We lease sports prostheses by the season and want a below-knee prosthetic leg for rock climbing. Our wearers manage with walking legs, but a full-length foot won't sit on small holds or go into cracks. Each leg comes back after a season of falls, grit, chalk, rain and sweat, is overhauled, and goes out to another wearer whose limb has another shape.

The leg works without power. It holds the 7 mm pin of the wearer's own liner and lets go at the push of one finger, but not when rock presses on it. The wearer can stand level on flat ground. The toe gives way under weight to soften a slip, then returns by itself. If whatever returns the toe breaks, the wearer must keep a footing. Worn grip surfaces are changed at our counter.

| Need | Target or limit |
|---|---|
| Volume | 100 legs a year |
| Climber with gear | 100 kg |
| Load on the tip of the toe, on a 10 mm ledge | 1 kN |
| Load on the heel | 1 kN |
| Sideways load at the toe | 300 N, with at most 3° of twist |
| Toe stays level | up to 200 N or more |
| Toe gives way under 1 kN | 60 mm at most |
| Energy taken up before hard contact | 30 J or more |
| Mass, without liner | 1.2 kg at most |
| Height over all, in any position | 560 mm at most |
| Foot length | 165 mm at most |
| Width of everything below the socket | 50 mm at most |
| Limb girth over the liner | 220 to 320 mm |
| Change of grip surfaces | 10 minutes, hand tools |
| Weather | −10 to 40 °C, wet and gritty |
| Cost to make | €2,500 at most |
| Tooling, in all | €25,000 at most |

# The design

## What a 10 mm ledge does to the ankle

Sizes are taken from the ankle axis: x to the rear, z up. With the axle over the middle of the sole, the wearer stands level without turning the ankle. The middle of a 10 mm ledge then lies 73 mm ahead of the axle. As the toe rises, that lever grows to 123 mm at 29°, so 1 kN needs about 124 N m. The heel's 1 kN acts 58 mm behind the axle and presses the ankle against a toe-down stop.

## How the toe gives way

| Choice | Option | At the brief's limits | Result |
|---|---|---|---|
| Ankle | Rigid | The slip's 30 J go into the limb | Out |
| | Carbon leaf, 100 × 50 mm, 60 GPa | 30 J by the time it carries 1 kN means 60 mm of travel, so 2.8 mm of thickness: 6·1000·100/(50·2.8²) ≈ 1,500 MPa | Out |
| | Sprung hinge, 32° | Toe rises 51 mm at 1 kN | Chosen |
| Spring | Torsion coil | 124 N m at 1,000 MPa needs 10.8 mm wire, and a 12 mm slot has no room for a second turn | Out |
| | Elastomer bars | About 126 N m at 29° | Chosen |
| Shank | 30 × 2 mm aluminium tube with clamps | About five times as stiff in twist, and adjustable, but adds two clamped joints | Out |
| | One milled bar | Fork, spring pocket and socket seat in one piece | Chosen |

The leaf would also need a mould of its own, which the tooling limit argues against. The milled bar costs us adjustment of length and angle.

## Two bars beside the axle

The main spring is a bought copolyester bar, 11 × 9 × 42 mm, 280 N/mm. It stands in the shank and pushes on the foot link at an 18.3 mm arm.

- **Sole level:** it is 3.8 mm short, giving 1.1 kN and 19.6 N m. Over 73 mm, the toe stays level up to about 268 N.
- **From 20°:** a second bar, 1,000 N/mm at a 19 mm arm, meets an anvil pinned between the fork's cheeks.
- **On the toe-up stop:** 14.3 mm and 4 mm of squeeze give 4 kN each, or 73 + 76 = 149 N m. With the lever now 127 mm, metal meets metal only above about 1.2 kN.
- **Energy:** ½·280·(14.3² − 3.8²) + ½·1000·4² ≈ 35 J.

Both end stops are metal. If the bars break, 1 kN on the toe puts 127 N m on the upper stop, about 4.4 kN at 29 mm. An outside elastic cord adds an estimated 1 N m, enough to bring the light foot back by itself.

## A hinge that grit and side loads can't jam

Spring, buffer and toe loads add up to about 3.6 kN on the bearings at the stop. Two greased bronze bushings share it: 3,600/(2·4.7·15) ≈ 26 MPa. They run on a hardened 15 mm sleeve.

The sleeve is clamped between two side discs by a 12 mm barrel bolt. It takes the screw cap's pull, so the fork isn't pinched and the link keeps 0.1 mm of end float. Bronze washers, 22 to 29 mm across, take edging loads. O-rings seal the discs and wipe the bearings.

Full weight leaning 30° sideways would bring 4 mm fork cheeks to about yield at the root of the slot. Pads round the axle make them 7 mm thick: the root's section modulus grows from about 24 to 64 mm³, and the stress falls to some 190 MPa. That leaves a fall about 2.7 times full weight before the fork yields. The sum leaves out the slot's inner corners, which are drawn sharp: they need a radius, and the fork's fatigue over a season must be worked out with it. The hub is 47 mm wide over its caps.

## A slim shank that mustn't twist

With 140 mm below the axle when the toe is up, and 134 mm from the shank's head to the rear rim, the height limit leaves 286 mm for the shank. It takes 232 mm.

The shank is 20 mm wide and about 21 mm deep at its waist. There, 1 kN on the toe bends it with some 101 N m, at about 90 MPa. Twist decides the section: the side pockets stop at 5 mm deep and leave a 10 mm web. I estimate 2° at 300 N.

## A personal socket on a metal seat

Every wearer needs another inside, so the socket is printed in PA12. Its outside stays the same, so one guard mould serves all sockets of a size. I draw the smallest size first: the same load falls on the smallest bond.

The toe load presses hard on the socket's short front brim. A 4 mm wall would see an estimated 29 MPa there, and printed PA12 breaks at about 48 MPa. The front wall is therefore 7 mm thick: 29·(4/7)² ≈ 9.5 MPa.

Screwing the print straight to the shank would let creep loosen the screws. A milled aluminium bowl is bonded into it instead, and four M5 screws pull metal on metal. About the bowl's front edge, the toe load makes 107 N m; over 38 mm that is 1.4 kN on each rear screw, against a proof load near 8.5 kN.

The bought pin lock, rated 150 kg, sits in the bowl. Its button is sunk in a 14 mm well of the socket's rigid wall, where a flat rock on the rim stays almost 2 mm clear of it. A pointed one can still press it, so the well needs a lid that the finger slides aside first and a spring shuts again.

## A short foot with a stiff tip

An aluminium keel runs to about 4 mm behind the toe's tip, so the ledge carries metal through a few millimetres of rubber. The rubber is moulded round it. Two clefts and a vault under the heel let its two claws spread on uneven rock. Keel and rubber come off together with two M6 screws from below.

## Making a hundred a year

| Pieces | Material | Process | What it asks of the shape |
|---|---|---|---|
| Shank, foot link, keel, socket plate, anvil | 7075-T6 | Milled, anodised: the shank blue, the rest clear | Open pockets, rounded corners |
| Hub discs, axle, screw cap | 7075-T6 | Turned, then milled, anodised | Round about one axis |
| Axle sleeve | 420 stainless | Turned, hardened, ground | Plain cylinder |
| Bushings, thrust washers | Phosphor bronze | Turned | Lead-in chamfers |
| Anchor eye | 304 stainless | Milled | Flat, reached from two sides |
| Anchor pin, release button | 303 stainless | Turned | Made from bar |
| Socket | PA12 | Powder printed, painted | Clearances at its openings |
| Shin guard | EPDM | Moulded | Inside drawn off a mandrel |
| Shoe | Natural rubber | Moulded round the keel | Hollows open up or down |
| Bumper | TPU | Cut from cord | Plain cylinder |

Only the two rubber pieces need moulds. Aluminium serves the mass: the shank is an estimated 320 g, and would be some 890 g in steel.

Lock, elastomer bars, cord set, seals, screws, dowels and the hardened anvil pin are bought. There are no cables or hoses; the cord runs straight behind the shank between two small carabiners.

## Assembly and overhaul

1. Put dowels and main spring into the shank. Fit bushings, bumper, buffer, anvil and sleeve to the link.
2. Press the link into the fork and hold it 4° toe-up against 1.4 kN. Fit the anvil's pin, discs, axle and cap.
3. Bond the plate into the socket; add lock, button, guard and cord anchor.
4. Slide the socket on from behind and tighten its four screws from inside.
5. Screw on the shoe and clip in the cord.

Shoe and cord are changed at the counter. A new wearer gets a new socket and plate. The ankle needs a workshop press.

## Check against the brief

| Target | Verdict |
|---|---|
| 100 a year | Not shown: the processes suit two legs a week, but machine hours must be worked out |
| 100 kg; 1 kN on toe and heel | To be tested; by calculation, without notch or fatigue, the fork yields at 2.7 times full weight leaning 30°, and the socket's brim sees 9.5 of 48 MPa |
| 300 N sideways, 3° | To be tested; estimate 2° for the shank alone. The link's twist and the ankle's play must be added, and the web thickened if the sum passes 3° |
| Stands level; toe returns by itself | To be tested; the main spring still gives 19.6 N m with the sole level |
| Level to 200 N | 268 N by calculation at room temperature; open at 40 °C and after a season's creep, which may take a quarter of it at most |
| 60 mm at 1 kN | Met by calculation: 51 mm, and 57 mm on the stop if the bars soften |
| 30 J | 35 J by calculation at room temperature; not shown for 40 °C, where bars that lose over 13% of their stiffness miss it and must be replaced by stiffer ones |
| Mass 1.2 kg | Not yet shown: estimate 1.1 kg as drawn, without the button's lid; to be weighed with it, and to be worked out again for each larger size |
| Height 560 mm | Met: about 506 mm, toe up |
| Foot 165 mm; width 50 mm | Met as drawn: 149 and 47 mm |
| Girth 220 to 320 mm | Missed: this size ends at about 240 mm |
| Pin release, safe from rock | Missed without a lid: a pointed rock reaches the button; finger force estimated at 15 N, to be tested |
| Footing with a broken spring | Metal stops provided; to be tested |
| Shoe change in 10 minutes | To be tested; two screws |
| Weather | To be tested, above all the bars' stiffness in the cold and at 40 °C |
| Cost and tooling | Not costed; served by milling, bought springs and only two moulds for this size. Prices for all pieces and moulds must be in before release |

Weak spots, with what must be done:

- Larger limbs need a larger socket, plate and guard. These must be drawn for girths up to 320 mm; each guard adds a mould to the tooling.
- Length and angle can't be set, so each leg suits wearers of one build. This stays open: either the shank is drawn in several lengths and angles, or each leg is leased only to wearers of its build.
- Printed PA12 weakens with warmth and repeated load, so the socket's front brim and its bond to the bowl must be tested under both, at 40 °C.
- The anvil's pin bends at up to an estimated 780 MPa, hence the hardened pin; its fatigue life is still to be calculated. The thick cheeks carry it near their inner faces, so its span hardly grows.
- The cord's lower carabiner is steel and rubs on the link's aluminium lug, which must be looked at in every overhaul.

The model that follows doesn't have the button's lid, the radius in the fork's slot or the larger sizes yet. The lid's track and spring must still be worked out for a curved wall and for grit. No leg should go out before the lid and the radius are done and the sums and tests named above are passed. The larger sizes hold up only legs for limbs above 240 mm.

design.py (build123d, millimetres) builds the pieces and their assembly, and ends with product, the parts list, where each made piece names the folder of its shop programs. Its other words: bodies: what moves as one, the first standing still; joins: how the copies of a body hold; joints: a tree, each at 0 in the pose drawn; holds_by: the pair that keeps a setting, or hand, or load; stops: copies that meet at the end of a range; springs: their two ends; order: each copy with the way it comes from, and how far; show: about six seconds of the product at work; stands: false if it is held, hung or bolted down; mounted: what a wall, door or bench holds; slack: loose by nature, but captive; bends: pressed aside as the other moves; in_place: wound, tied or threaded where it sits; limbs: a latch, tab or flap that bends as part of its piece; carries: the load of its use; yearly: how many are made in a year; spec: the ratings, loads, sizes and flows of such a product; tools: tool points with their payload. Part 1 of 2:

FILE: design.py
"""A below-knee prosthesis for rock climbing: one sprung ankle between a socket and a hoof-like shoe.

Leg and foot pieces have the ankle axis as their origin: x towards the calf, y along the axle, z up.
The foot's pieces are drawn with the sole level, and stand toe-up on the ankle's stop.
"""

import math
from bisect import bisect
from functools import cache
from itertools import accumulate

from build123d import *


# ---- Ankle
AXLE_Z = 140.4  # above the heel
TRAVEL = 32  # from the sole level to the toe-up stop
HUB_R = 28.5
LINK_T = 11
FORK_GAP = 12
AXLE_D, AXLE_PLAY, AXLE_NOSE = 12, 0.03, (0.8, 1.4)  # the nose's cone, across and along
AXLE_NECK_D, AXLE_FLATS, AXLE_NECK_L = 16, 13, 2.3  # the flats under its head key into a disc
KEY_L, KEY_W, KEY_R, KEY_DEPTH = 16.6, 13.2, 3.2, 2.5
CAP_THREAD, CAP_PITCH, CAP_THREAD_L, AXLE_TAP_L, AXLE_HOLE_L = 8, 1, 17, 17.5, 19.5
SLEEVE_BORE, SLEEVE_D, SLEEVE_L = 12.05, 14.97, 11.6  # the journal: it takes the cap's whole pull from disc to disc
BUSH_D, BUSH_L, BUSH_GRIP, BUSH_BORE = 17, 5, 0.04, 15.05  # the bore closes by 0.03 as it is pressed in; the gap between the two holds grease
FLANGE_D, FLANGE_T, FLANGE_SEAT_D = 21, 1, 21.5
WASHER_BORE, WASHER_D, WASHER_T, WASHER_GRIP, END_FLOAT = 22, 29, 1.3, 0.05, 0.05  # greased, they take the side loads of edging
WIPER_BORE, WIPER_CORD = 17, 1.6
LEAD_IN = 0.3
ON_FACE, UNDER_FACE = (Align.CENTER, Align.CENTER, Align.MIN), (Align.CENTER, Align.CENTER, Align.MAX)

# ---- Hub discs and caps; heights are taken from the leg's middle plane
DISC_R, DISC_SEAT, DISC_RIM, DISC_TOP = 22.3, 12.2, 13.8, 20.3
DISC_CROWN = (18.5, 18)
SEAL_BORE, SEAL_CORD, SEAL_GAP, SEAL_GROOVE_W = 44, 1, 0.8, 1.2  # the O-ring lies under the disc's rim
CAP_R, CAP_GAP, CAP_TOP = 11, 0.8, 23.6
TORX_POINTS, TORX_ROOT, TORX_DEPTH = 9, 6.5, 4  # ISO 10664 no. 50
TORX_LOBE_R = 0.9
CAP_SEAT, CAP_RELIEF, CAP_RELIEF_L = 18, 0.7, 8
CAP_RELIEF_R, CAP_RUN_OUT = 2, 30  # the cap's stem is waisted, and runs into head and thread without a notch
AXLE_END = -17  # short of the screw cap, which draws both discs up to the sleeve
BOSS_D, BOSS_END = 17.2, SLEEVE_L / 2  # the wiper is stretched over the boss
WASHER_SEAT = LINK_T / 2 + END_FLOAT + WASHER_T
SPIGOT_D, SPIGOT_PLAY, SPIGOT_END = 31, 0.06, 6.1  # H7/f7
DOWEL_D, DOWEL_L, DOWEL_R, DOWEL_PROUD, DOWEL_HOLE_L = 2, 4, 19.5, 2, 2.5
DOWEL_ANGLE = 80  # in the bridge over the axle, between the spring's pocket and the toe-down stop
DOWEL_SEAT_D, DOWEL_SEAT_L, DOWEL_SINK_D = 2.1, 2.2, 2.7

# ---- Stops
FORK_LIP_AT = 155  # where the fork's slot ends on the shin
STOP_AT, STOP_AHEAD, NOSE_ROOM_R = 140, 5, 31.6  # the link's nose passes under that lip to the toe-up stop, which lies so far past the radial plane at that angle
SHOULDER_AT = 67  # the toe-down stop faces of link and fork lie on this radial plane
NECK_R, NECK_SWELL = 12.2, 2  # what is left of the link's hub between its two stops; it thickens towards the toe-down stop
BUMPER_D, BUMPER_L, BUMPER_GRIP = 6, 8.5, 0.4  # toe-down; short of the fork's gap, so that it can bulge
BUMPER_SUNK = 1.5  # its middle lies so far behind the front end of the link's slot, where the anvil's back meets it

# ---- Ankle spring and toe-up buffer: greased bars of pre-set copolyester elastomer, drawn with their whole volume as they stand on the stop
BAR_W, BAR_T = 11, 9  # the free section of both, with R3 edges
SPRING_FREE_L, SPRING_RATE, SPRING_ARM, SPRING_FLOOR = 42, 280, 18.3, 26  # the floor is taken from the stop's radial plane
SPRING_CUP_R = 6.8  # its round end rocks in this cup of the link, whose middle swings evenly about that plane
SPRING_CUP_AHEAD = math.sqrt((NECK_R + SPRING_CUP_R) ** 2 - SPRING_ARM ** 2)
SPRING_L = SPRING_FLOOR - SPRING_CUP_AHEAD + SPRING_CUP_R
SPRING_BULGE = (14.6, 11.1, 4.1)  # width, thickness and edge radius
SPRING_SEAT_W, SPRING_SEAT_T, SPRING_SEAT_L = 11.4, 10.6, 2  # the seat grips its square end by the edges
SPRING_ROOM_FROM, SPRING_ROOM_TO, SPRING_ROOM_W, SPRING_ROOM_R = 10, 26.6, 11.8, 5.2  # the bulge fills 85% of this pocket
BUFFER_FREE_L, BUFFER_L, BUFFER_RATE, BUFFER_ARM = 16, 12, 1000, 19
BUFFER_BULGE = (13, 10.6, 3.6)
BUFFER_SEAT_L, BUFFER_GRIP, BUFFER_FLARE = 3.5, 0.2, 2.5  # it lies under the axle, in a slot of the link whose end grips it
SLOT_TO, SLOT_CORNER_R, SLOT_END_R = 27, 2.2, 5
ANVIL_AT, ANVIL_SWEEP, ANVIL_PLAY, ANVIL_T = 248, 27, 0.3, 10.8  # it meets the radial face of an anvil, which rides in that slot and is pinned to both cheeks
ANVIL_PIN_D, ANVIL_PIN_L, ANVIL_PIN_BEHIND = 5, 24, 4.3  # ISO 8734, hardened
SLOT_END = -ANVIL_SWEEP - TRAVEL - math.degrees(ANVIL_PLAY / NECK_R)  # from the anvil's face on the toe-up stop

# ---- Shank
SHANK_W, SHANK_EDGE_R = 20, 2
HUB_W, PAD_R = 26, (26, 25)  # pads round the axle make the fork's cheeks 7 thick, against full weight leaning sideways; radius at foot and top
SHIN_LEAN, SHIN_BLEND, SHIN_RISE, SHIN_BOW, SHIN_TOP = 2.4, (60, -17), 41, (1000, -2.8), 256  # the front edge leans out from the hub, then bows back
CROWN_R, CROWN_EDGE_R, CROWN_SKIM, CROWN_RUN_OUT = 24, 1.5, 0.2, 0.1  # the shin is crowned across
CALF_FROM = 47  # angle on the hub where the rear edge leaves it
CALF = [(96, -43.5), (430, -14), (18, -55)]  # radius and sweep of each arc
HEAD_TOP, HORN_TOP_X, HORN_ROOT_X, HORN_ROOT_R = 232, -26, -20.5, 5.5
HEAD_UNDER, HEAD_KNEE_X, HEAD_KNEE_R, HEAD_BACK, HEAD_TAIL_T = 214, 18.5, 10, 29.5, 8  # the head runs back under the whole base of the socket plate
ARCH_FROM, ARCH_SHOULDER = 238, (5, 252)
RIM_W, SHIN_RIM_W, POCKET_CORNER_R, POCKET_RIM_R = 3.6, 4.6, 3.2, 1
POCKET_DEPTH, POCKET_FLOOR_R = 5, 3  # the 10 web between the pockets carries the twist of edging
POCKET_HUB_R, POCKET_TOP_AT, POCKET_TOP_R = 35.5, (8, 241), 45.6

# ---- Screws, ISO 4762 in A4-80
SOCKET_SCREW_D, SOCKET_SCREW_L, SOCKET_SCREW_HEAD = 5, 20, (8.5, 5, 4)  # head: across, high, key
SOCKET_CLEAR_D, SOCKET_SINK_D, SOCKET_TAP_L = 5.5, 9, 10.8
SHOE_SCREW_D, SHOE_SCREW_L, SHOE_SCREW_HEAD = 6, 12, (10, 6, 5)
SHOE_CLEAR_D, SHOE_SINK_D, SHOE_TAP_L = 6.6, 11, 11.5

# ---- Socket and guard: rows of height, front, back and half width
GUARD_ROWS = [(201, 5, 14, 5.5), (203, 0.5, 18, 9), (207, -5, 23.5, 13.5), (215, -13.5, 32, 19), (230, -24, 43, 26),
              (250, -30.3, 52, 32), (275, -35.5, 59.5, 37), (300, -36.2, 64.5, 40.3), (330, -36.3, 68, 42), (378, -35.5, 70.5, 42)]
SOCKET_ROWS = [(205, 5.5, 13.5, 5), (208, 0, 18.5, 9), (215, -8, 26.5, 14.5), (230, -19.5, 38.5, 22),
               (250, -26.2, 47.7, 28), (275, -31.5, 55.5, 33), (300, -32.2, 60.5, 36.3), (330, -32.3, 64, 38), (378, -31.5, 66.5, 38)]  # above the plate the front wall is 7 thick, for the load on its brim
BORE_ROWS = [(229, -15.4, 29.5, 16), (240, -18.5, 29.7, 18), (247, -20.5, 31.6, 20.7), (253, -22, 37.3, 23.5), (259, -23.2, 44.3, 25.8), (266, -24, 48.5, 27.5),
             (275, -24.5, 51, 29), (300, -25.2, 56.5, 32.3), (330, -25.3, 60, 34), (378, -24.5, 62.5, 34)]  # the socket's inside: the plate's seat, then the largest limb and liner of this size
RIM = [(-40, 327.3), (-24, 328.3), (-5, 332.8), (11, 339), (31, 349.7), (54, 361.3), (76, 368)]
RIM_DROP, RIM_R = 1, 2  # the socket ends just inside the guard's soft rim
WINDOW_TOP = [(-19.7, 247), (-10.6, 265), (-0.4, 280), (11.4, 294), (25.7, 309), (45, 326), (76, 346)]
WINDOW_BOTTOM = [(1, 219.6), (8, 231), (18.4, 246), (30, 260), (44, 272), (58, 278.5), (76, 282)]
WINDOW_FRONT, WINDOW_CORNER_R, WINDOW_EDGE_R = (-12, 232), 1.5, 1
HEM = [(-14, 217.5), (-6, 213.5), (0, 211), (4, 208), (5.3, 202)]  # the guard's lower edge bares a round lobe of the shank
DIMPLE_DEPTH, DIMPLE_MARGIN, DIMPLE_SHARE = 0.35, 4, 0.6  # share: a cell's width against the pitch
GUARD_PITCH, SHOE_PITCH = 7.6, 6.4
PRINT_PLAY, HEAD_PLAY = 0.3, 0.1

# ---- Socket plate and liner lock
# The plate is a metal bowl that takes the limb's end and the whole moment. It is bonded into the socket with toughened epoxy, and bolted metal on metal astride the shank's head.
LOCK_X, LOCK_D, LOCK_H, LOCK_FLAT, LOCK_CORNER_R = 6, 22, 15, 10, 5.5  # under the limb's end
LOCK_NOSE_D, LOCK_NOSE_H, LOCK_PLAY, LINER_PIN_D = 14, 2, 0.1, 7.2
PIN_WELL_D, PIN_WELL_L = 8, 13
PLATE_BOTTOM, PLATE_THROAT, PLATE_TOP = BORE_ROWS[0][0], HEAD_TOP + LOCK_H + LOCK_NOSE_H, 280
DISH_ROWS = [(PLATE_THROAT, -3, 15, 9), (251.5, -11.5, 23.5, 16), (255, -17, 31, 20.3), (261, -20.8, 39.5, 23.8), (269, -22.4, 46.3, 26.3),
             (PLATE_TOP, -23.4, 50.9, 28.4)]  # the dish leads the liner's pin into the lock
GLUE_GAP, SADDLE_PLAY, SOCKET_OVER_HEAD = 0.25, 0.05, 4  # the print stands clear of the shank, so its tolerance and creep can't loosen the screws
PLATE_SCREW_X, PLATE_SCREW_Y, PLATE_SCREW_SEAT = 16, 5, 244
SOCKET_SCREWS = [(LOCK_X + x, y) for x in (-PLATE_SCREW_X, PLATE_SCREW_X) for y in (-PLATE_SCREW_Y, PLATE_SCREW_Y)]
RELEASE_Z, RELEASE_ANGLE, RELEASE_TRAVEL = 240, 58, 2.5
SHUTTLE_D, SHUTTLE_L, SHUTTLE_OUT = 6, 4.6, 10.5
BUTTON_D, BUTTON_T, BUTTON_OUT, STEM_D, STEM_THREAD, STEM_THREAD_L = 10, 2.5, 24, 5, 3, 4.6  # sunk in a well of the socket's rigid wall: a fingertip works it, rock meets the rim
BUTTON_HOLE_D, FINGER_D, FINGER_MOUTH, DRIVER_SLOT_W, DRIVER_SLOT_H = 10.5, 14, 32, 1.5, 1
STEM_PITCH, STEM_RELIEF, STEM_RELIEF_L, BUTTON_EDGE = 0.5, 0.35, 1.3, 0.5

# ---- Cord anchors, carabiners and cord
EYE_AT, EYE_R, EYE_HOLE_D, EYE_T, EYE_EDGE_R = (53, 236.5), 6.8, 7, 4, 1.5
EYE_NECK_R = 4
ANCHOR_AT, ANCHOR_PIN_D, ANCHOR_PIN_L, ANCHOR_ARM_W = (39, 246), 6, 37, 9.6
ANCHOR_SCREW_D, ANCHOR_SCREW_L, ANCHOR_TAP_L, ANCHOR_RECESS_D, ANCHOR_BORE = 4, 8, 10, 9.5, 6.1
BUTTON_HEAD = (7.6, 2.2, 2.5)  # ISO 7380 M4: across, high, key
EYE_SLOT_W, EYE_SLOT_H = 6, 17
LUG_AT, LUG_R, LUG_HOLE_D, LUG_T, LUG_EDGE_R, LUG_BLEND_R, LUG_ROOT_R = (21, 30), 6.5, 7, 3, 1, 6, 29.2
CLIP_WIRE, CLIP_L, CLIP_WIDE_R, CLIP_NARROW_R = 2.8, 22.5, 6.8, 4
GATE_SLEEVE_D, GATE_SLEEVE_L = 4, 7.5
LOWER_CLIP_LEAN, UPPER_CLIP_LEAN = 11, 9
HOOK_SEAT = (0.15, 0.06)  # how far each curved wire stands off the middle of its hole's edge
CORD_D, CORD_GAP, LOOP_R, LOOP_L, TAIL_L = 5, 0.1, 4.6, 12, 11
UPPER_LOOP_TURN = 35
FERRULE_L, FERRULE_WALL, FERRULE_BITE = 8, 0.7, 0.1

# ---- Foot link, with the sole level
LINK_HUB_R, LINK_EDGE_R = 29.5, 4
LINK_BACK_FROM = -14  # angle on the hub where the rear edge leaves it
LINK_BACK = [(168, -31), (20, 45)]  # radius and sweep of each arc; both edges sweep into the upright tenon without a notch
LINK_FRONT = [(296, -11), (90, -19), (14, 30)]
NOSE_RISE, NOSE_R = 10, 10  # the front edge runs straight on up to the toe-up stop
RELIEF_R, RELIEF_UNDERCUT = 5, 2  # at the root of the toe-down stop
TENON_END = -112
LINK_RIM_W, LINK_POCKET_DEPTH, LINK_POCKET_HUB_R = 5.5, 2.2, 35.5
LINK_POCKET_CORNER_R, LINK_POCKET_FLOOR_R, LINK_POCKET_RUN_ON = 2.2, 1, 6  # its rear wall runs so many degrees further than the link's edge
SHOE_SCREW_PITCH = 12  # evenly about the tenon's middle, where it is bent least

# ---- Shoe: rows of height, toe, heel, and fullness at toe and heel
SHOE_ROWS = [(-123, -74, 67, 10.5, 27.5), (-122, -76.7, 69.5, 12.5, 29.8), (-120, -77.8, 70.8, 13.5, 31), (-117, -76.3, 70.2, 14, 31),
             (-110, -70, 66.5, 14.5, 30), (-100, -61.5, 60, 15.5, 27.5), (-90, -54, 53, 16.5, 24), (-80, -47.5, 46, 17, 20)]
SHOE_TAPER, TOE_BLUNT, TOE_FADE = 1.7, 5, 8  # the toe is so much fuller, which fades by that power towards the heel
SHOE_TOP = [(-62, -84.5), (-51, -85), (-43, -87.3), (-28, -96.5), (-16, -102.5), (-3, -104.7), (10, -101.8), (23, -95.7), (36, -90), (50, -86), (62, -84.5)]
SHOE_RIM_R = 1.5
HOLLOW_X, HOLLOW_L, HOLLOW_W, HOLLOW_FRONT, HOLLOW_CORNER_R = 10, 69, 27, -14, 2.5
HOLLOW_R = 2
HEEL_GROOVES, HEEL_GROOVE_SLOPE = [-2, 29], 28  # where each meets the sole's edge
GROOVE_W, GROOVE_DEPTH = 4.4, 1.8
SOLE_Z, SOLE_T = SHOE_ROWS[0][0], 1.5
SOLE_FROM, SOLE_TO = -67, 58

# ---- Underside of the sole: two claws, whose heels stand free of the keel beside a vault and two deep clefts
CLEFT_FROM, CLEFT_TO, CLEFT_Y, CLEFT_W, CLEFT_TOP, CLEFT_ROOT_R = 12, 55, 11, 2.2, -113, 0.8
CLAW_PLAN = [(SOLE_FROM, 1.2, 1), (SOLE_FROM, 4.8, 1.5), (28, 19.5, 110), (CLEFT_TO, 13.9, 0.8), (CLEFT_TO, 12.3, 0.6), (28, 14.2, 150), (4, 12.3, 20), (-20, 1.2, 20)]  # x, y, corner radius
VAULT_FROM, VAULT_TO = 2, 62
CLAW_SPREAD = 7  # degrees that each claw's heel rolls outward as it sinks under 800 N: 2.8 across both
SCREW_WELL_D = 11.6

# ---- Keel, moulded into the shoe, from the tip of the toe to the heel
KEEL_COVER, KEEL_BLOCK_TOP, KEEL_EDGE_R = 1.5, -104, 1.5
KEEL_BOTTOM = SOLE_Z + KEEL_COVER
KEEL_PLAN = [(-73.5, 3.2, 3), (-60, 7.4, 40), (-24, 12.8, 40), (10, 8.8, 100), (60, 5, 4)]  # half of it: x, y, corner radius
KEEL_NOSE = [(-74, -116.8), (-51, KEEL_BLOCK_TOP)]  # its top in the side view, ahead of the mortise
KEEL_CHIN, KEEL_CHIN_R = [(-74, -118.5), (-50, KEEL_BOTTOM)], 20  # its underside rises to the tip, and leaves 4 of rubber where the toe edges
KEEL_TAIL, KEEL_ROOT_R = [(-17.5, KEEL_BLOCK_TOP), (-15, -108.5), (61, -110)], 5.5
KEEL_RISE, KEEL_RISE_R = [(-15, KEEL_BOTTOM), (61, -118)], 100  # its underside behind the mortise; the taper leaves an even 130 MPa under 1 kN on the heel
KEEL_HOLES, KEEL_HOLE_D = (-58, 49, 55), 3.6
MORTISE_PLAY = 0.04


def polar(radius, angle, centre=(0, 0)):
    return Vector(centre) + Vector(radius, 0).rotate(Axis.Z, angle)


def toe_up(point):
    """A point of the level foot, as the shank sees it on the toe-up stop."""
    return Vector(point).rotate(Axis.Z, -TRAVEL)


def in_leg(point, y=0.0):
    """A point of the side view, in space."""
    return Vector(tuple(point)[0], y, tuple(point)[1])


def side_plane(height):
    """A plane across the axle, at that height from the middle towards the outer side."""
    return Plane.XZ.offset(height)


def arc_chain(start, heading, arcs):
    """Arcs that flow one from the other, each given by its radius and its sweep to the left."""
    edges = []
    for radius, sweep in arcs:
        inward = heading + math.copysign(90, sweep)
        centre = polar(radius, inward, start)
        edges.append(Edge.make_three_point_arc(*(polar(-radius, inward + sweep * k / 2, centre) for k in range(3))))
        start, heading = edges[-1] @ 1, heading + sweep
    return edges


def corners(face):
    """The vertices at which an outline has a kink."""
    edges = face.outer_wire().order_edges()
    return [face.vertices().sort_by_distance(a @ 1)[0] for a, b in zip(edges, edges[1:] + edges[:1]) if (a % 1).dot(b % 0) < 0.99]


def round_edges(piece, diameter):
    return [e for e in piece.edges().filter_by(GeomType.CIRCLE) if abs(2 * e.radius - diameter) < 0.01]


def row_at(rows, z):
    """The row at any height, on smooth curves that pass through the given rows and never overshoot them."""
    k = min(max(bisect([row[0] for row in rows], z) - 1, 0), len(rows) - 2)
    step = rows[k + 1][0] - rows[k][0]
    t = (z - rows[k][0]) / step

    def slope(i, column):
        rates = [(b[column] - a[column]) / (b[0] - a[0]) for a, b in zip(rows[max(i - 1, 0):], rows[max(i - 1, 0) + 1:i + 2])]
        return rates[0] if len(rates) == 1 else 2 * rates[0] * rates[1] / sum(rates) if rates[0] * rates[1] > 0 else 0

    return z, *((1 + 2 * t) * (1 - t) ** 2 * rows[k][c] + t * (1 - t) ** 2 * step * slope(k, c)
                + t * t * (3 - 2 * t) * rows[k + 1][c] + t * t * (t - 1) * step * slope(k + 1, c) for c in range(1, len(rows[0])))


def even_steps(curve, start, end, step, first=0.0):
    """The parameters at which a curve has gone equal distances."""
    fine = [start + (end - start) * k / 240 for k in range(241)]
    points = [curve(t) for t in fine]
    run = [0, *accumulate((b - a).length for a, b in zip(points, points[1:]))]
    found = []
    while first < run[-1]:
        k = bisect(run, first) - 1
        found.append(fine[k] + (fine[k + 1] - fine[k]) * (first - run[k]) / (run[k + 1] - run[k]))
        first += step
    return found


def cup_point(rows, z, turn):
    """A point on an oval cup; turn runs from 0 at the shin to 180 at the calf."""
    _, front, back, half = row_at(rows, z)
    return Vector(front + (back - front) * (1 - math.cos(math.radians(turn))) / 2, half * math.sin(math.radians(turn)), z)


def shoe_point(z, turn):
    """A point on the shoe's wall; turn runs from 0 at the toe to 180 at the heel."""
    _, toe, heel, slim, full = row_at(SHOE_ROWS, z)
    along = (1 - math.cos(math.radians(turn))) / 2
    return Vector(toe + (heel - toe) * along, (slim + (full - slim) * along ** SHOE_TAPER + TOE_BLUNT * (1 - along) ** TOE_FADE) * math.sin(math.radians(turn)), z)


def guard_point(z, turn):
    return cup_point(GUARD_ROWS, z, turn)


def plate_point(z, turn):
    """A point on the socket plate's outside, a glue line within the socket."""
    return cup_point([(height, front + GLUE_GAP, back - GLUE_GAP, half - GLUE_GAP) for height, front, back, half in BORE_ROWS], z, turn)


def wall_loft(point, bottom, top, step):
    """A solid through level sections of a wall that is alike on both sides."""
    heights = even_steps(lambda z: point(z, 180), bottom, top, step)
    heights = [bottom + (z - bottom) * (top - bottom) / (heights[-1] - bottom) for z in heights]
    turns = list(range(0, 181, 10))
    sections = []
    for z in heights:
        rate = (point(z, 0.1) - point(z, 0)).Y * 10, (point(z, 180) - point(z, 179.9)).Y * 10
        half = Edge.make_spline([point(z, turn) for turn in turns], [(0, r, 0) for r in rate], parameters=turns, scale=False)
        sections.append(Wire([half, half.mirror(Plane.XZ)]))
    return Solid.make_loft(sections)


def cup(rows, step=8):
    return wall_loft(lambda z, turn: cup_point(rows, z, turn), rows[0][0], rows[-1][0], step)


def above(line, drop=0.0, height=400):
    """All that lies above a curve of the side view."""
    with BuildPart() as room:
        with BuildSketch(Plane.XZ):
            with BuildLine():
                edge = Spline([(x, z - drop) for x, z in line])
                Polyline(edge @ 1, (line[-1][0], height), (line[0][0], height), edge @ 0)
            make_face()
        extrude(amount=60, both=True)
    return room.part


def dimples(point, bottom, top, pitch, wanted):
    """Shallow round cells in staggered rows over a wall, on both sides, wherever wanted(point) holds."""
    radius = pitch * DIMPLE_SHARE / 2
    with BuildPart() as cell:
        with Locations((0, 0, -DIMPLE_DEPTH)):
            Cone(radius - DIMPLE_DEPTH * 0.6, radius + DIMPLE_DEPTH * 0.6, 2 * DIMPLE_DEPTH, align=ON_FACE)
    places = []
    for row, z in enumerate(even_steps(lambda z: point(z, 90), bottom, top, pitch * math.sin(math.radians(60)))):
        for turn in even_steps(lambda turn: point(z, turn), 0, 180, pitch, pitch / 2 * (1 + row % 2)):
            at = point(z, turn)
            normal = (point(z + 0.1, turn) - at).cross(point(z, turn + 0.1) - at)
            if at.Y > radius + 0.5:
                pair = (Plane((at.X, side * at.Y, z), z_dir=(normal.X, side * normal.Y, normal.Z)) for side in (1, -1))
                places += [place for place in pair if wanted(place.origin)]
    return [cell.part.solid().moved(place.location) for place in places]


def side_distance(line):
    """How far a point lies above (+) or below (-) a curve of the side view."""
    points = Edge.make_spline([Vector(p) for p in line]).positions([k / 150 for k in range(151)])

    def distance(at):
        near = min(points, key=lambda p: (p.X - at.X) ** 2 + (p.Y - at.Z) ** 2)
        return math.copysign(math.hypot(near.X - at.X, near.Y - at.Z), at.Z - near.Y)

    return distance


# ================================================================ shank

def shank_edge():
    """The shank's visible edge in the side view: down the shin, round the hub and up the hollow back."""
    leaves = 180 + SHIN_LEAN - SHIN_BLEND[1]
    shin_from, calf_from = polar(HUB_R, leaves), polar(HUB_R, CALF_FROM)
    blend, = arc_chain(shin_from, leaves - 90, [SHIN_BLEND])
    bow, = arc_chain(polar(SHIN_RISE, 90 + SHIN_LEAN, blend @ 1), 90 + SHIN_LEAN, [SHIN_BOW])
    top = bow @ 1 + (bow % 1) * ((SHIN_TOP - (bow @ 1).Y) / (bow % 1).Y)
    return [Edge.make_line(top, bow @ 1), bow, Edge.make_line(bow @ 0, blend @ 1), blend,
            Edge.make_three_point_arc(shin_from, (0, -HUB_R), calf_from),
            *arc_chain(calf_from, CALF_FROM + 90, CALF)]


HORN_TIP, FLARE_TIP = shank_edge()[0] @ 0, shank_edge()[-1] @ 1
DOWEL = polar(DOWEL_R, DOWEL_ANGLE)
RADIAL = Plane((0, 0, 0), x_dir=in_leg(polar(1, STOP_AT)), z_dir=in_leg(polar(1, STOP_AT - 90)))  # x runs outward, z into the shank
TOE_STOP = RADIAL.offset(STOP_AHEAD)
ANVIL_PIN = Vector(BUFFER_ARM, -ANVIL_PIN_BEHIND)  # with x along the anvil's face
ANVIL_PIN_AT = ANVIL_PIN.rotate(Axis.Z, ANVIL_AT)


def shank_outline():
    with BuildSketch() as outline:
        with BuildLine():
            add(shank_edge())
            FilletPolyline(FLARE_TIP, (FLARE_TIP.X, HEAD_UNDER), (HEAD_KNEE_X, HEAD_UNDER), (HEAD_BACK, HEAD_TOP - HEAD_TAIL_T), (HEAD_BACK, HEAD_TOP),
                           (HORN_ROOT_X, HEAD_TOP), (HORN_TOP_X, SHIN_TOP), HORN_TIP, radius=[HORN_ROOT_R, HEAD_KNEE_R, 0, 0, HORN_ROOT_R, 0])
        make_face()
    return outline.sketch


def shank_pocket():
    with BuildSketch() as pocket:
        with BuildLine():
            add(shank_edge())
            Line(FLARE_TIP, HORN_TIP)
        make_face()
        offset(amount=-RIM_W)
        add(Pos(SHIN_RIM_W - RIM_W, 0) * pocket.sketch, mode=Mode.INTERSECT)
        Circle(POCKET_HUB_R, mode=Mode.SUBTRACT)
        with Locations(POCKET_TOP_AT):
            Circle(POCKET_TOP_R, mode=Mode.SUBTRACT)
        fillet(corners(pocket.face()), POCKET_CORNER_R)
    return pocket.sketch


def shin_line():
    """The shin's front from below the axle to above the horn."""
    top, bow, lean = shank_edge()[:3]
    return [Edge.make_line(lean @ 1 + (lean % 1) * HUB_R, bow @ 0), bow, Edge.make_line(bow @ 1, top @ 0 - (top % 0) * CROWN_EDGE_R)]


def crown():
    """The shin's section, with x running back from its front."""
    with BuildSketch() as section:
        with Locations((CROWN_SKIM + CROWN_R, 0)):
            Circle(CROWN_R)
        Rectangle(CROWN_R, SHANK_W + 2 * CROWN_RUN_OUT, mode=Mode.INTERSECT)
        fillet(section.vertices().group_by(Axis.X)[0], CROWN_EDGE_R)
    return section.sketch


def arch(play=0.0, foot=ARCH_FROM - 60):
    """The pointed arch in which the shank ends on the shin, seen from the front."""
    half, (y, z) = SHANK_W / 2 + play, ARCH_SHOULDER
    with BuildSketch() as outline:
        with BuildLine():
            flank = TangentArc((half, ARCH_FROM), (y + play, z + play), tangent=(0, 1))
            crown = TangentArc(flank @ 1, (-y - play, z + play), tangent=flank % 1)
            TangentArc(crown @ 1, (-half, ARCH_FROM), tangent=crown % 1)
            Polyline((-half, ARCH_FROM), (-half, foot), (half, foot), (half, ARCH_FROM))
        make_face()
    return outline.sketch


def over_axle(angle):
    """The sector over the axle, from a radial face at that angle back to the toe-down stop."""
    reach = 2 * HUB_R
    with BuildSketch() as sector:
        Polygon((0, 0), polar(reach, SHOULDER_AT), (-reach, reach), polar(reach, angle), align=None)
    return sector.sketch


def fork_pocket(reach):
    """A pocket between the fork's cheeks, square to the toe-up stop, that reaches so far from the axle."""
    with BuildSketch() as pocket:
        with Locations((SPRING_ROOM_FROM, 0)):
            RectangleRounded(reach - SPRING_ROOM_FROM, SPRING_ROOM_W, SPRING_ROOM_R, align=(Align.MIN, Align.CENTER))
    return pocket.sketch


def spring_seat():
    with BuildSketch() as seat:
        with Locations((SPRING_ARM, 0)):
            RectangleRounded(SPRING_SEAT_W, SPRING_SEAT_T, SPRING_ROOM_R)
    return seat.sketch


def make_shank():
    half = SHANK_W / 2
    with BuildPart() as shank:
        with BuildSketch(Plane.XZ):
            add(shank_outline())
        extrude(amount=half, both=True)
        seen = [e for f in shank.faces().filter_by(Plane.XZ) for e in f.edges() if min(v.Z for v in e.vertices()) < FLARE_TIP.Y - 1]
        fillet(seen, SHANK_EDGE_R)

        # pockets that leave an I-section
        with BuildSketch(side_plane(half), side_plane(POCKET_DEPTH - half)):
            add(shank_pocket())
        extrude(amount=-POCKET_DEPTH, mode=Mode.SUBTRACT)
        flats = shank.faces().filter_by(Plane.XZ).sort_by(Axis.Y)
        fillet([e for f in (flats[0], flats[-1]) for e in f.inner_wires()[0].edges()], POCKET_RIM_R)
        fillet([e for f in shank.faces().filter_by(Plane.XZ).sort_by(Axis.Y)[1:-1] for e in f.edges()], POCKET_FLOOR_R)

        # fork, from its lip round to the toe-down stop
        with BuildSketch(Plane.XZ):
            Circle(1.5 * HUB_R)
            add(over_axle(FORK_LIP_AT), mode=Mode.SUBTRACT)
        extrude(amount=FORK_GAP / 2, both=True, mode=Mode.SUBTRACT)

        # crown and arch
        shin = [Plane.XZ.location * edge for edge in shin_line()]
        with BuildSketch(Plane(shin[0] @ 0, x_dir=in_leg(polar(1, SHIN_LEAN)), z_dir=shin[0] % 0)):
            Rectangle(2 * RIM_W, 2 * SHANK_W)
            add(crown(), mode=Mode.SUBTRACT)
        sweep(path=Wire(shin), mode=Mode.SUBTRACT)
        with BuildSketch(Plane.YZ):
            with Locations((0, ARCH_FROM)):
                Rectangle(2 * SHANK_W, 2 * SHANK_W, align=(Align.CENTER, Align.MIN))
            add(arch(), mode=Mode.SUBTRACT)
        extrude(amount=-2 * SHANK_W, mode=Mode.SUBTRACT)

        # pads that thicken the fork's cheeks
        with Locations(side_plane(half), side_plane(-half) * Rot(X=180)):
            Cone(*PAD_R, HUB_W / 2 - half, align=ON_FACE)

        # spigot bore, disc seats, dowel holes and the anvil pin's hole
        with BuildSketch(Plane.XZ):
            Circle(SPIGOT_D / 2)
        extrude(amount=HUB_W / 2, both=True, mode=Mode.SUBTRACT)
        with BuildSketch(side_plane(HUB_W / 2), side_plane(-DISC_SEAT)):
            Circle(SEAL_BORE / 2 + SEAL_GAP)
        extrude(amount=DISC_SEAT - HUB_W / 2, mode=Mode.SUBTRACT)
        chamfer([e for e in round_edges(shank, SPIGOT_D) if abs(e.arc_center.Y) > FORK_GAP / 2 + 1], LEAD_IN)
        with Locations([Plane(in_leg(DOWEL, side * DISC_SEAT), z_dir=(0, side, 0)) for side in (-1, 1)]):
            Cylinder(DOWEL_D / 2, DOWEL_HOLE_L, align=UNDER_FACE, mode=Mode.SUBTRACT)
        with Locations(side_plane(DISC_SEAT)), Locations(ANVIL_PIN_AT):
            CounterSinkHole(ANVIL_PIN_D / 2, ANVIL_PIN_D / 2 + LEAD_IN, HUB_W, 90)

        # room for the link's nose, whose floor is the toe-up stop; pocket and seat of the spring
        with BuildSketch(TOE_STOP):
            add(fork_pocket(NOSE_ROOM_R))
        extrude(amount=-HUB_R, mode=Mode.SUBTRACT)
        with BuildSketch(TOE_STOP):
            add(fork_pocket(SPRING_ROOM_TO))
        extrude(amount=SPRING_FLOOR - SPRING_SEAT_L - STOP_AHEAD, mode=Mode.SUBTRACT)
        with BuildSketch(RADIAL.offset(SPRING_FLOOR)):
            add(spring_seat())
        extrude(amount=-SPRING_SEAT_L, mode=Mode.SUBTRACT)

        # tapped holes for the socket, and a well for the liner's pin
        with Locations([(x, y, HEAD_TOP) for x, y in SOCKET_SCREWS]):
            Cylinder(SOCKET_SCREW_D / 2, SOCKET_TAP_L, align=UNDER_FACE, mode=Mode.SUBTRACT)
        with Locations((LOCK_X, 0, HEAD_TOP)):
            Cylinder(PIN_WELL_D / 2, PIN_WELL_L, align=UNDER_FACE, mode=Mode.SUBTRACT)
    return shank.part


# ================================================================ foot link

def link_edge():
    """The link's rounded edge in the side view: up the front, over the hub and down the back."""
    front = arc_chain(polar(LINK_HUB_R, 180), 270, LINK_FRONT)
    turn = 2 * math.degrees(math.atan(NOSE_RISE / (LINK_HUB_R - NOSE_R)))
    nose, = arc_chain((-LINK_HUB_R, NOSE_RISE), 90, [(NOSE_R, -turn)])
    back = arc_chain(polar(LINK_HUB_R, 180 - turn), 90 - turn, [(LINK_HUB_R, LINK_BACK_FROM - 180 + turn), *LINK_BACK])
    tenon_front, tenon_back = (Edge.make_line(edges[-1] @ 1, ((edges[-1] @ 1).X, TENON_END)) for edges in (front, back))
    return [tenon_front, *reversed(front), Edge.make_line(front[0] @ 0, nose @ 0), nose, Edge.make_line(nose @ 1, back[0] @ 0), *back, tenon_back]


TENON_FRONT, TENON_BACK = ((link_edge()[k] @ 1).X for k in (0, -1))
TENON_X, TENON_L = (TENON_BACK + TENON_FRONT) / 2, TENON_BACK - TENON_FRONT
SHOE_SCREWS = [(TENON_X + side * SHOE_SCREW_PITCH / 2, 0) for side in (-1, 1)]
BUMPER_AT = Vector(BUFFER_ARM, -BUMPER_SUNK).rotate(Axis.Z, ANVIL_AT + TRAVEL + SLOT_END)


def link_blank():
    with BuildSketch() as outline:
        with BuildLine():
            add(link_edge())
            Line((TENON_BACK, TENON_END), (TENON_FRONT, TENON_END))
        make_face()
    return outline.sketch


def lug_outline():
    """The lug, blended into a round that lies just inside the hub."""
    with BuildSketch() as outline:
        SlotCenterPoint(Vector(LUG_AT) / 2, LUG_AT, 2 * LUG_R)
        Circle(LUG_ROOT_R)
        fillet(corners(outline.face()), LUG_BLEND_R)
    return outline.sketch


def link_relief():
    """What is cut from the top of the link's hub: it leaves the faces of both stops, and the spring's cup."""
    reach, angle = 2 * HUB_R, STOP_AT + TRAVEL
    cup_at, stop_from, stop_to = (Vector(out, -ahead).rotate(Axis.Z, angle) for out, ahead in ((SPRING_ARM, SPRING_CUP_AHEAD), (SPRING_ARM, STOP_AHEAD), (reach, STOP_AHEAD)))
    nose = stop_from + polar(math.sqrt(SPRING_CUP_R ** 2 - (SPRING_CUP_AHEAD - STOP_AHEAD) ** 2), angle)
    blend, neck_at, neck_r = cup_at.normalized() * NECK_R, cup_at.normalized() * -NECK_SWELL, NECK_R + NECK_SWELL
    ahead = RELIEF_R - RELIEF_UNDERCUT - neck_at.dot(polar(1, SHOULDER_AT + 90))
    root_angle = SHOULDER_AT + math.degrees(math.asin(ahead / (neck_r + RELIEF_R)))
    foot, root_at = (polar(radius, root_angle, neck_at) for radius in (neck_r, neck_r + RELIEF_R))
    root = polar(RELIEF_R, SHOULDER_AT - math.degrees(math.asin(1 - RELIEF_UNDERCUT / RELIEF_R)), root_at)
    with BuildSketch() as relief:
        with BuildLine():
            ThreePointArc(nose, polar(SPRING_CUP_R, angle + 90, cup_at), blend)
            ThreePointArc(blend, polar(neck_r, STOP_AT, neck_at), foot)
            ThreePointArc(foot, polar(RELIEF_R, -45, root_at), root)
            Polyline(root, polar(reach, SHOULDER_AT), (stop_to.X, reach), stop_to, nose)
        make_face()
    return relief.sketch


def link_slot():
    """Under the axle, with x along the anvil's face on the toe-up stop: the buffer's seat, its room to bulge, and the anvil's way."""
    inner, outer = (BUFFER_ARM + side * (BAR_W - BUFFER_GRIP) / 2 for side in (-1, 1))
    mouth = BUFFER_L - BUFFER_SEAT_L
    flare = mouth - BUFFER_FLARE
    with BuildSketch() as slot:
        with BuildLine():
            hub = CenterArc((0, 0), NECK_R, SLOT_END, -SLOT_END)
            rim = CenterArc((0, 0), SLOT_TO, SLOT_END, math.degrees(math.asin(flare / SLOT_TO)) - SLOT_END)
            Line(hub @ 0, rim @ 0)
            Polyline(hub @ 1, (NECK_R, flare), (inner, mouth), (inner, BUFFER_L), (outer, BUFFER_L), (outer, mouth), rim @ 1)
        make_face()
        fillet(slot.vertices().sort_by(Axis.Y)[:2], SLOT_END_R)
        fillet([v for v in corners(slot.face()) if abs(v.Y - mouth) > 0.01], SLOT_CORNER_R)
    return Rot(Z=ANVIL_AT + TRAVEL) * slot.sketch


def link_pocket():
    """It follows both edges of the link, and ends inside the shoe."""
    (back_r, back_sweep), (upper_r, upper_sweep), (lower_r, lower_sweep) = LINK_BACK[0], *LINK_FRONT[:2]
    back = arc_chain(polar(LINK_HUB_R - LINK_RIM_W, LINK_BACK_FROM), LINK_BACK_FROM - 90, [(back_r - LINK_RIM_W, back_sweep - LINK_POCKET_RUN_ON)])
    front = arc_chain(polar(LINK_HUB_R - LINK_RIM_W, 180), 270, [(upper_r + LINK_RIM_W, upper_sweep), (lower_r + LINK_RIM_W, lower_sweep)])
    with BuildSketch() as pocket:
        with BuildLine():
            add(back + front)
            Line(back[0] @ 0, front[0] @ 0)
            Polyline(back[-1] @ 1, ((front[-1] @ 1).X, (back[-1] @ 1).Y), front[-1] @ 1)
        make_face()
        Circle(LINK_POCKET_HUB_R, mode=Mode.SUBTRACT)
        fillet(corners(pocket.face()), LINK_POCKET_CORNER_R)
    return pocket.sketch


def link_lug():
    with BuildPart() as lug:
        with BuildSketch(Plane.XZ):
            add(lug_outline())
            with Locations(LUG_AT):
                Circle(LUG_HOLE_D / 2, mode=Mode.SUBTRACT)
        extrude(amount=LUG_T / 2, both=True)
        fillet([e for f in lug.faces().filter_by(Plane.XZ) for e in f.edges()], LUG_EDGE_R)
    return lug.part


def make_link():
    half = LINK_T / 2
    with BuildPart() as link:
        with BuildSketch(Plane.XZ):
            add(link_blank())
        extrude(amount=half, both=True)
        fillet([e for f in link.faces().filter_by(Plane.XZ) for e in f.edges() if e.center().Z > TENON_END + 0.01], LINK_EDGE_R)

        # shallow pockets
        with BuildSketch(side_plane(half), side_plane(LINK_POCKET_DEPTH - half)):
            add(link_pocket())
        extrude(amount=-LINK_POCKET_DEPTH, mode=Mode.SUBTRACT)
        flats = link.faces().filter_by(Plane.XZ).sort_by(Axis.Y)
        fillet([e for f in (flats[0], flats[-1]) for e in f.inner_wires()[0].edges()], POCKET_RIM_R)
        fillet([e for f in link.faces().filter_by(Plane.XZ).sort_by(Axis.Y)[1:-1] for e in f.edges()], LINK_POCKET_FLOOR_R)

        # lug for the cord
        add(link_lug())

        # stops, and the slot for buffer and anvil, with the seat that grips the bumper in its front end
        with Locations(side_plane(half)), Locations(BUMPER_AT):
            CounterSinkHole(BUMPER_D / 2, BUMPER_D / 2 + LEAD_IN, LINK_T, 90)
        with BuildSketch(Plane.XZ):
            add(link_relief())
            add(link_slot())
        extrude(amount=LINK_T, both=True, mode=Mode.SUBTRACT)

        # seat of the bushings
        with Locations(side_plane(half), side_plane(-half) * Rot(X=180)):
            CounterBoreHole(BUSH_D / 2, FLANGE_SEAT_D / 2, FLANGE_T)
        chamfer(round_edges(link, BUSH_D), LEAD_IN)

        # tapped holes for the shoe
        with Locations([(x, y, TENON_END) for x, y in SHOE_SCREWS]):
            Cylinder(SHOE_SCREW_D / 2, SHOE_TAP_L, align=ON_FACE, mode=Mode.SUBTRACT)
    return link.part


# ================================================================ ankle pieces, each along its own z

def turned(*outline):
    """A round piece from its half section, given as radius and height."""
    with BuildPart() as piece:
        with BuildSketch(Plane.XZ):
            Polygon(*outline, align=None)
        revolve()
    return piece.part


def ring(bore, outside, length, edge=0.0):
    with BuildPart() as piece:
        with BuildSketch():
            Circle(outside / 2)
            Circle(bore / 2, mode=Mode.SUBTRACT)
        extrude(amount=length)
        if edge:
            chamfer(piece.edges().filter_by(GeomType.CIRCLE), edge)
    return piece.part


def make_bushing():
    bore, seat, flange = BUSH_BORE / 2, (BUSH_D + BUSH_GRIP) / 2, FLANGE_D / 2
    return turned((bore + LEAD_IN, 0), (flange, 0), (flange, -FLANGE_T), (seat, -FLANGE_T), (seat, LEAD_IN - BUSH_L),
                  (seat - LEAD_IN, -BUSH_L), (bore, -BUSH_L), (bore, -LEAD_IN))


def make_thrust_washer():
    bore, outside = WASHER_BORE / 2, (WASHER_D + WASHER_GRIP) / 2
    return turned((bore, 0), (outside, 0), (outside, WASHER_T - LEAD_IN), (outside - LEAD_IN, WASHER_T), (bore, WASHER_T))


def make_axle_sleeve():
    return ring(SLEEVE_BORE, SLEEVE_D, SLEEVE_L, LEAD_IN)


def make_bumper():
    with BuildPart() as bumper:
        Cylinder((BUMPER_D + BUMPER_GRIP) / 2, BUMPER_L)
    return bumper.part


def make_ankle_spring():
    """As it stands on the toe-up stop, from its round end to its seat."""
    width, thickness, _ = SPRING_BULGE
    shoulder, step = SPRING_L - SPRING_SEAT_L, (width - SPRING_SEAT_W) / 2
    with BuildPart() as spring:
        with BuildSketch():
            RectangleRounded(*SPRING_BULGE)
        extrude(amount=shoulder)
        with BuildSketch(Plane.XZ):
            with BuildLine():
                cup_end = CenterArc((0, SPRING_CUP_R), SPRING_CUP_R, 270, 90)
                Polyline(cup_end @ 1, (width / 2 + step, 2 * SPRING_CUP_R), (width / 2 + step, shoulder - 2 * step), (SPRING_SEAT_W / 2, shoulder), (0, shoulder))
                mirror(about=Plane.YZ)
            make_face()
        extrude(amount=thickness, both=True, mode=Mode.INTERSECT)
        with BuildSketch(Plane.XY.offset(shoulder)):
            RectangleRounded(SPRING_SEAT_W, SPRING_SEAT_T, SPRING_ROOM_R)
        extrude(amount=SPRING_SEAT_L)
    return spring.part


def make_buffer():
    """As it stands on the toe-up stop, from its seat to the anvil."""
    width, thickness, _ = BUFFER_BULGE
    with BuildPart() as buffer:
        with BuildSketch():
            RectangleRounded(*BUFFER_BULGE)
        extrude(amount=BUFFER_L)
        with BuildSketch(Plane.XZ) as side:
            with BuildLine():
                Polyline((0, 0), (BAR_W / 2, 0), (BAR_W / 2, BUFFER_SEAT_L), (width, BUFFER_L + BUFFER_SEAT_L), (0, BUFFER_L + BUFFER_SEAT_L))
                mirror(about=Plane.YZ)
            make_face()
            fillet([v for v in side.vertices().group_by(Axis.Y)[0] if abs(v.X) > 1], SLOT_CORNER_R)
        extrude(amount=thickness, both=True, mode=Mode.INTERSECT)
    return buffer.part


def anvil_outline():
    with BuildSketch() as outline:
        Circle(SLOT_TO - ANVIL_PLAY)
        Circle(NECK_R + ANVIL_PLAY, mode=Mode.SUBTRACT)
        Polygon((0, 0), polar(2 * SLOT_TO, -ANVIL_SWEEP), (2 * SLOT_TO, 0), align=None, mode=Mode.INTERSECT)
        fillet(outline.vertices().sort_by(Axis.Y)[:2], SLOT_END_R - ANVIL_PLAY)
        fillet(corners(outline.face()), 2 * LEAD_IN)
    return outline.sketch


def make_anvil():
    with BuildPart() as anvil:
        with BuildSketch():
            add(anvil_outline())
        extrude(amount=ANVIL_T / 2, both=True)
        with Locations(Plane.XY.offset(ANVIL_T / 2)), Locations(ANVIL_PIN):
            Hole(ANVIL_PIN_D / 2)
        chamfer([e for f in anvil.faces().filter_by(Plane.XY) for e in f.edges()], LEAD_IN)
    return anvil.part


def domed(*stem):
    """The half section of a yellow cap on a stem, which runs from under the cap to its tip."""
    with BuildSketch() as section:
        with BuildLine():
            TangentArc((0, CAP_TOP), (CAP_R, DISC_TOP), tangent=(1, 0))
            Polyline((CAP_R, DISC_TOP), (CAP_R, CAP_SEAT), *stem, (0, stem[-1][1]), (0, CAP_TOP))
        make_face()
    return section.sketch


def axle_stem():
    """Radius and height, from under the head over the neck to the nose."""
    neck, stem, step = AXLE_NECK_D / 2, (AXLE_D - AXLE_PLAY) / 2, CAP_SEAT - AXLE_NECK_L
    return [(neck, CAP_SEAT), (neck, step + LEAD_IN), (neck - LEAD_IN, step), (stem, step), (stem, AXLE_END + AXLE_NOSE[1]), (stem - AXLE_NOSE[0], AXLE_END)]


def make_axle():
    """A barrel bolt: its head is the plain cap of the inner side."""
    with BuildPart() as axle:
        with BuildSketch(Plane.XZ):
            add(domed(*axle_stem()))
        revolve()
        with GridLocations(1, AXLE_FLATS + AXLE_D, 1, 2), Locations((0, 0, CAP_SEAT)):
            Box(AXLE_NECK_D, AXLE_D, 2 * AXLE_NECK_L, align=UNDER_FACE, mode=Mode.SUBTRACT)
        with Locations((0, 0, AXLE_END)):
            Cylinder(CAP_THREAD / 2, AXLE_HOLE_L, align=ON_FACE, mode=Mode.SUBTRACT)
    return axle.part


def disc_key():
    """The recess that takes the axle's two flats."""
    with BuildSketch() as key:
        RectangleRounded(KEY_L, KEY_W, KEY_R)
    return key.sketch


def disc_rim():
    """Radius and height, from the spigot over the seat and the O-ring's rebate to the rim."""
    rebate, lip = SEAL_BORE / 2, DISC_SEAT + SEAL_GROOVE_W
    return [((SPIGOT_D - SPIGOT_PLAY) / 2, DISC_SEAT), (rebate - LEAD_IN, DISC_SEAT), (rebate, DISC_SEAT + LEAD_IN), (rebate, lip), (DISC_R, lip), (DISC_R, DISC_RIM)]


def make_hub_disc():
    spigot, bore, recess, floor = (SPIGOT_D - SPIGOT_PLAY) / 2, AXLE_D / 2, CAP_R + CAP_GAP, CAP_SEAT - KEY_DEPTH
    with BuildPart() as disc:
        with BuildSketch(Plane.XZ):
            with BuildLine():
                Polyline((recess, DISC_TOP), (recess, CAP_SEAT), (bore + LEAD_IN, CAP_SEAT), (bore + LEAD_IN, floor), (bore, floor - LEAD_IN),
                         (bore, BOSS_END + LEAD_IN), (bore + LEAD_IN, BOSS_END), (BOSS_D / 2, BOSS_END), (BOSS_D / 2, WASHER_SEAT),
                         (WASHER_D / 2, WASHER_SEAT), (WASHER_D / 2, SPIGOT_END), (spigot - LEAD_IN, SPIGOT_END), (spigot, SPIGOT_END + LEAD_IN), *disc_rim())
                ThreePointArc((DISC_R, DISC_RIM), DISC_CROWN, (recess, DISC_TOP))
            make_face()
        revolve()
        with BuildSketch(Plane.XY.offset(CAP_SEAT)):
            add(disc_key())
        extrude(amount=-KEY_DEPTH, mode=Mode.SUBTRACT)
        with Locations(Plane((DOWEL_R, 0, DISC_SEAT), z_dir=(0, 0, -1))):
            CounterSinkHole(DOWEL_SEAT_D / 2, DOWEL_SINK_D / 2, DOWEL_SEAT_L, 118)
    return disc.part


def torx():
    """Six round lobes, joined by round roots."""
    lobe_at = TORX_POINTS / 2 - TORX_LOBE_R
    root, ahead = TORX_ROOT / 2, lobe_at * math.cos(math.radians(30))
    root_r = (root ** 2 + lobe_at ** 2 - 2 * root * ahead - TORX_LOBE_R ** 2) / (2 * (TORX_LOBE_R + ahead - root))
    touch = polar(lobe_at, 0) + (polar(root + root_r, 30) - polar(lobe_at, 0)).normalized() * TORX_LOBE_R
    below = Vector(touch.X, -touch.Y)
    with BuildSketch() as socket:
        with BuildLine():
            for turn in range(30, 390, 60):
                ThreePointArc(*(p.rotate(Axis.Z, turn) for p in (below, polar(TORX_POINTS / 2, 0), touch)))
                ThreePointArc(*(p.rotate(Axis.Z, turn) for p in (touch, polar(root, 30), below.rotate(Axis.Z, 60))))
        make_face()
    return socket.sketch

def make_screw_cap():
    thread, tip = CAP_THREAD / 2, CAP_SEAT - CAP_THREAD_L
    waist, thread_from = thread - CAP_RELIEF, CAP_SEAT - CAP_RELIEF_L
    waist_end = thread_from + CAP_RELIEF / math.tan(math.radians(CAP_RUN_OUT))
    with BuildPart() as cap:
        with BuildSketch(Plane.XZ) as section:
            add(domed((waist, CAP_SEAT), (waist, waist_end), (thread, thread_from), (thread, tip + CAP_RELIEF), (waist, tip)))
            fillet([v for v in section.vertices() if abs(v.X - waist) < 0.01 and v.Y > thread_from], CAP_RELIEF_R)
        revolve()
        with BuildSketch(Plane.XY.offset(CAP_TOP)):
            add(torx())
        extrude(amount=-TORX_DEPTH, mode=Mode.SUBTRACT)
    return cap.part


# ================================================================ socket and guard

RELEASE = Plane((LOCK_X, 0, RELEASE_Z), z_dir=polar(1, RELEASE_ANGLE))  # on the inner side of the leg
ARM = Vector(EYE_AT) - Vector(ANCHOR_AT)
ARM_ANGLE = math.degrees(math.atan2(ARM.Y, ARM.X))


def anchor_holes():
    """For the anchor pin, with a recess on each side for the screw's head."""
    with BuildPart() as holes:
        with BuildSketch(Plane.XZ):
            with Locations(ANCHOR_AT):
                Circle(ANCHOR_PIN_D / 2 + PRINT_PLAY / 2)
        extrude(amount=ANCHOR_PIN_L, both=True)
        with BuildSketch(side_plane(ANCHOR_PIN_L / 2), side_plane(-ANCHOR_PIN_L)):
            with Locations(ANCHOR_AT):
                Circle(ANCHOR_RECESS_D / 2)
        extrude(amount=ANCHOR_PIN_L / 2)
    return holes.part


def release_hole(diameter):
    with BuildPart() as hole:
        with Locations(RELEASE):
            Cylinder(diameter / 2, 2 * FINGER_MOUTH, align=ON_FACE)
    return hole.part


def arm_slot(width, height, behind):
    """A slot along the anchor eye's arm, open to the outside."""
    with BuildPart() as slot:
        with BuildSketch(Plane.XZ):
            with Locations(Location(ANCHOR_AT, ARM_ANGLE) * Pos(-behind, 0)):
                RectangleRounded(2 * ARM.length, height, min(height / 2 - 0.1, ANCHOR_ARM_W / 2), align=(Align.MIN, Align.CENTER))
        extrude(amount=width / 2, both=True)
    return slot.part


def lock_plan(play=0.0):
    with BuildSketch() as plan:
        Circle(LOCK_D / 2 + play)
        with Locations((0, -LOCK_FLAT - play)):
            Rectangle(LOCK_D, LOCK_D, align=(Align.CENTER, Align.MAX), mode=Mode.SUBTRACT)
        fillet(corners(plan.face()), LOCK_CORNER_R + play)
    return plan.sketch


def head_room(play, back):
    """What the shank's head and horn take up, as far back as given; socket and guard slide on to them from behind."""
    with BuildPart() as room:
        with BuildSketch(Plane.YZ.offset(back + play)):
            add(arch(play))
        extrude(amount=-3 * HUB_R)
    return room.part


def make_socket():
    floor, horn = HEAD_TOP + SOCKET_OVER_HEAD, Vector(HORN_TOP_X - HORN_ROOT_X, SHIN_TOP - HEAD_TOP)
    with BuildPart() as behind_horn:
        with BuildSketch(Plane.XZ):
            with Locations((PRINT_PLAY, 0)):
                Polygon((2 * HUB_R, floor), (2 * HUB_R, SHIN_TOP), (HORN_TOP_X, SHIN_TOP), (HORN_ROOT_X + horn.X * SOCKET_OVER_HEAD / horn.Y, floor), align=None)
        extrude(amount=SHANK_W, both=True)
    with BuildPart() as socket:
        add(cup(SOCKET_ROWS))
        add(above(RIM, RIM_DROP), mode=Mode.SUBTRACT)
        add(cup(BORE_ROWS, 3), mode=Mode.SUBTRACT)

        # room for the shank's head and horn, the lock's way in from below, and the button's well
        add(head_room(PRINT_PLAY, HEAD_BACK) - behind_horn.part, mode=Mode.SUBTRACT)
        with BuildSketch(Plane((LOCK_X, 0, HEAD_TOP))):
            add(lock_plan(PRINT_PLAY))
        extrude(amount=-2 * LOCK_H, mode=Mode.SUBTRACT)
        add(release_hole(FINGER_D), mode=Mode.SUBTRACT)

        # seat of the cord's anchor
        add(arm_slot(EYE_T + 2 * PRINT_PLAY, ANCHOR_ARM_W + 2 * PRINT_PLAY, ANCHOR_ARM_W / 2 + PRINT_PLAY), mode=Mode.SUBTRACT)
        add(anchor_holes(), mode=Mode.SUBTRACT)
    return socket.part


def window():
    with BuildSketch() as opening:
        with BuildLine():
            Spline(WINDOW_TOP)
            Spline(WINDOW_BOTTOM)
            ThreePointArc(WINDOW_TOP[0], WINDOW_FRONT, WINDOW_BOTTOM[0])
            Line(WINDOW_TOP[-1], WINDOW_BOTTOM[-1])
        make_face()
        fillet(opening.vertices().sort_by(Axis.X)[:2], WINDOW_CORNER_R)
    return opening.sketch


@cache
def guard_skin():
    """The guard's outside, as a full body."""
    rim, over, under, hem = side_distance(RIM), side_distance(WINDOW_TOP), side_distance(WINDOW_BOTTOM), side_distance(HEM)
    ahead = side_distance([WINDOW_TOP[0], WINDOW_FRONT, WINDOW_BOTTOM[0]])

    def on_rubber(at):
        clear_of_window = (over(at) > DIMPLE_MARGIN and at.Z > WINDOW_TOP[0][1] or under(at) < -DIMPLE_MARGIN and at.X > WINDOW_BOTTOM[0][0]
                           or ahead(at) < -DIMPLE_MARGIN and at.X < WINDOW_BOTTOM[0][0])
        clear_of_shank = (at.Z > SHIN_TOP + DIMPLE_MARGIN or abs(at.Y) > SHANK_W / 2 + DIMPLE_MARGIN or at.X > FLARE_TIP.X + DIMPLE_MARGIN) and hem(at) > DIMPLE_MARGIN
        clear_of_anchor = math.hypot(at.X - ANCHOR_AT[0], at.Z - ANCHOR_AT[1]) > ANCHOR_RECESS_D / 2 + DIMPLE_MARGIN and (abs(at.Y) > EYE_SLOT_W or abs(at.Z - EYE_AT[1]) > EYE_SLOT_H)
        clear_of_button = (at - RELEASE.from_local_coords((0, 0, FINGER_MOUTH))).length > FINGER_D / 2 + DIMPLE_MARGIN
        return rim(at) < -DIMPLE_MARGIN - 1 and clear_of_window and clear_of_shank and clear_of_anchor and clear_of_button

    with BuildPart() as skin:
        add(cup(GUARD_ROWS))
        add(above(RIM), mode=Mode.SUBTRACT)
        fillet(skin.faces().sort_by(Axis.Z)[-1].edges(), RIM_R)
        with BuildSketch(Plane.XZ):
            add(window())
        extrude(amount=60, both=True, mode=Mode.SUBTRACT)
        fillet(skin.edges(Select.NEW), WINDOW_EDGE_R)
        with BuildSketch(Plane.XZ):
            with BuildLine():
                Spline(HEM)
                Polyline(HEM[-1], (HEM[0][0], HEM[-1][1]), HEM[0])
            make_face()
        extrude(amount=60, both=True, mode=Mode.SUBTRACT)
        add(anchor_holes(), mode=Mode.SUBTRACT)
        add(release_hole(FINGER_D), mode=Mode.SUBTRACT)
        add(dimples(guard_point, 209, RIM[-1][1], GUARD_PITCH, on_rubber), mode=Mode.SUBTRACT)
    return skin.part


def eye_slot():
    return arm_slot(EYE_SLOT_W, EYE_SLOT_H, 0)


def make_shin_guard():
    with BuildPart() as guard:
        add(guard_skin())
        add(cup(SOCKET_ROWS), mode=Mode.SUBTRACT)
        add(head_room(HEAD_PLAY, FLARE_TIP.X), mode=Mode.SUBTRACT)
        add(eye_slot(), mode=Mode.SUBTRACT)
    return guard.part
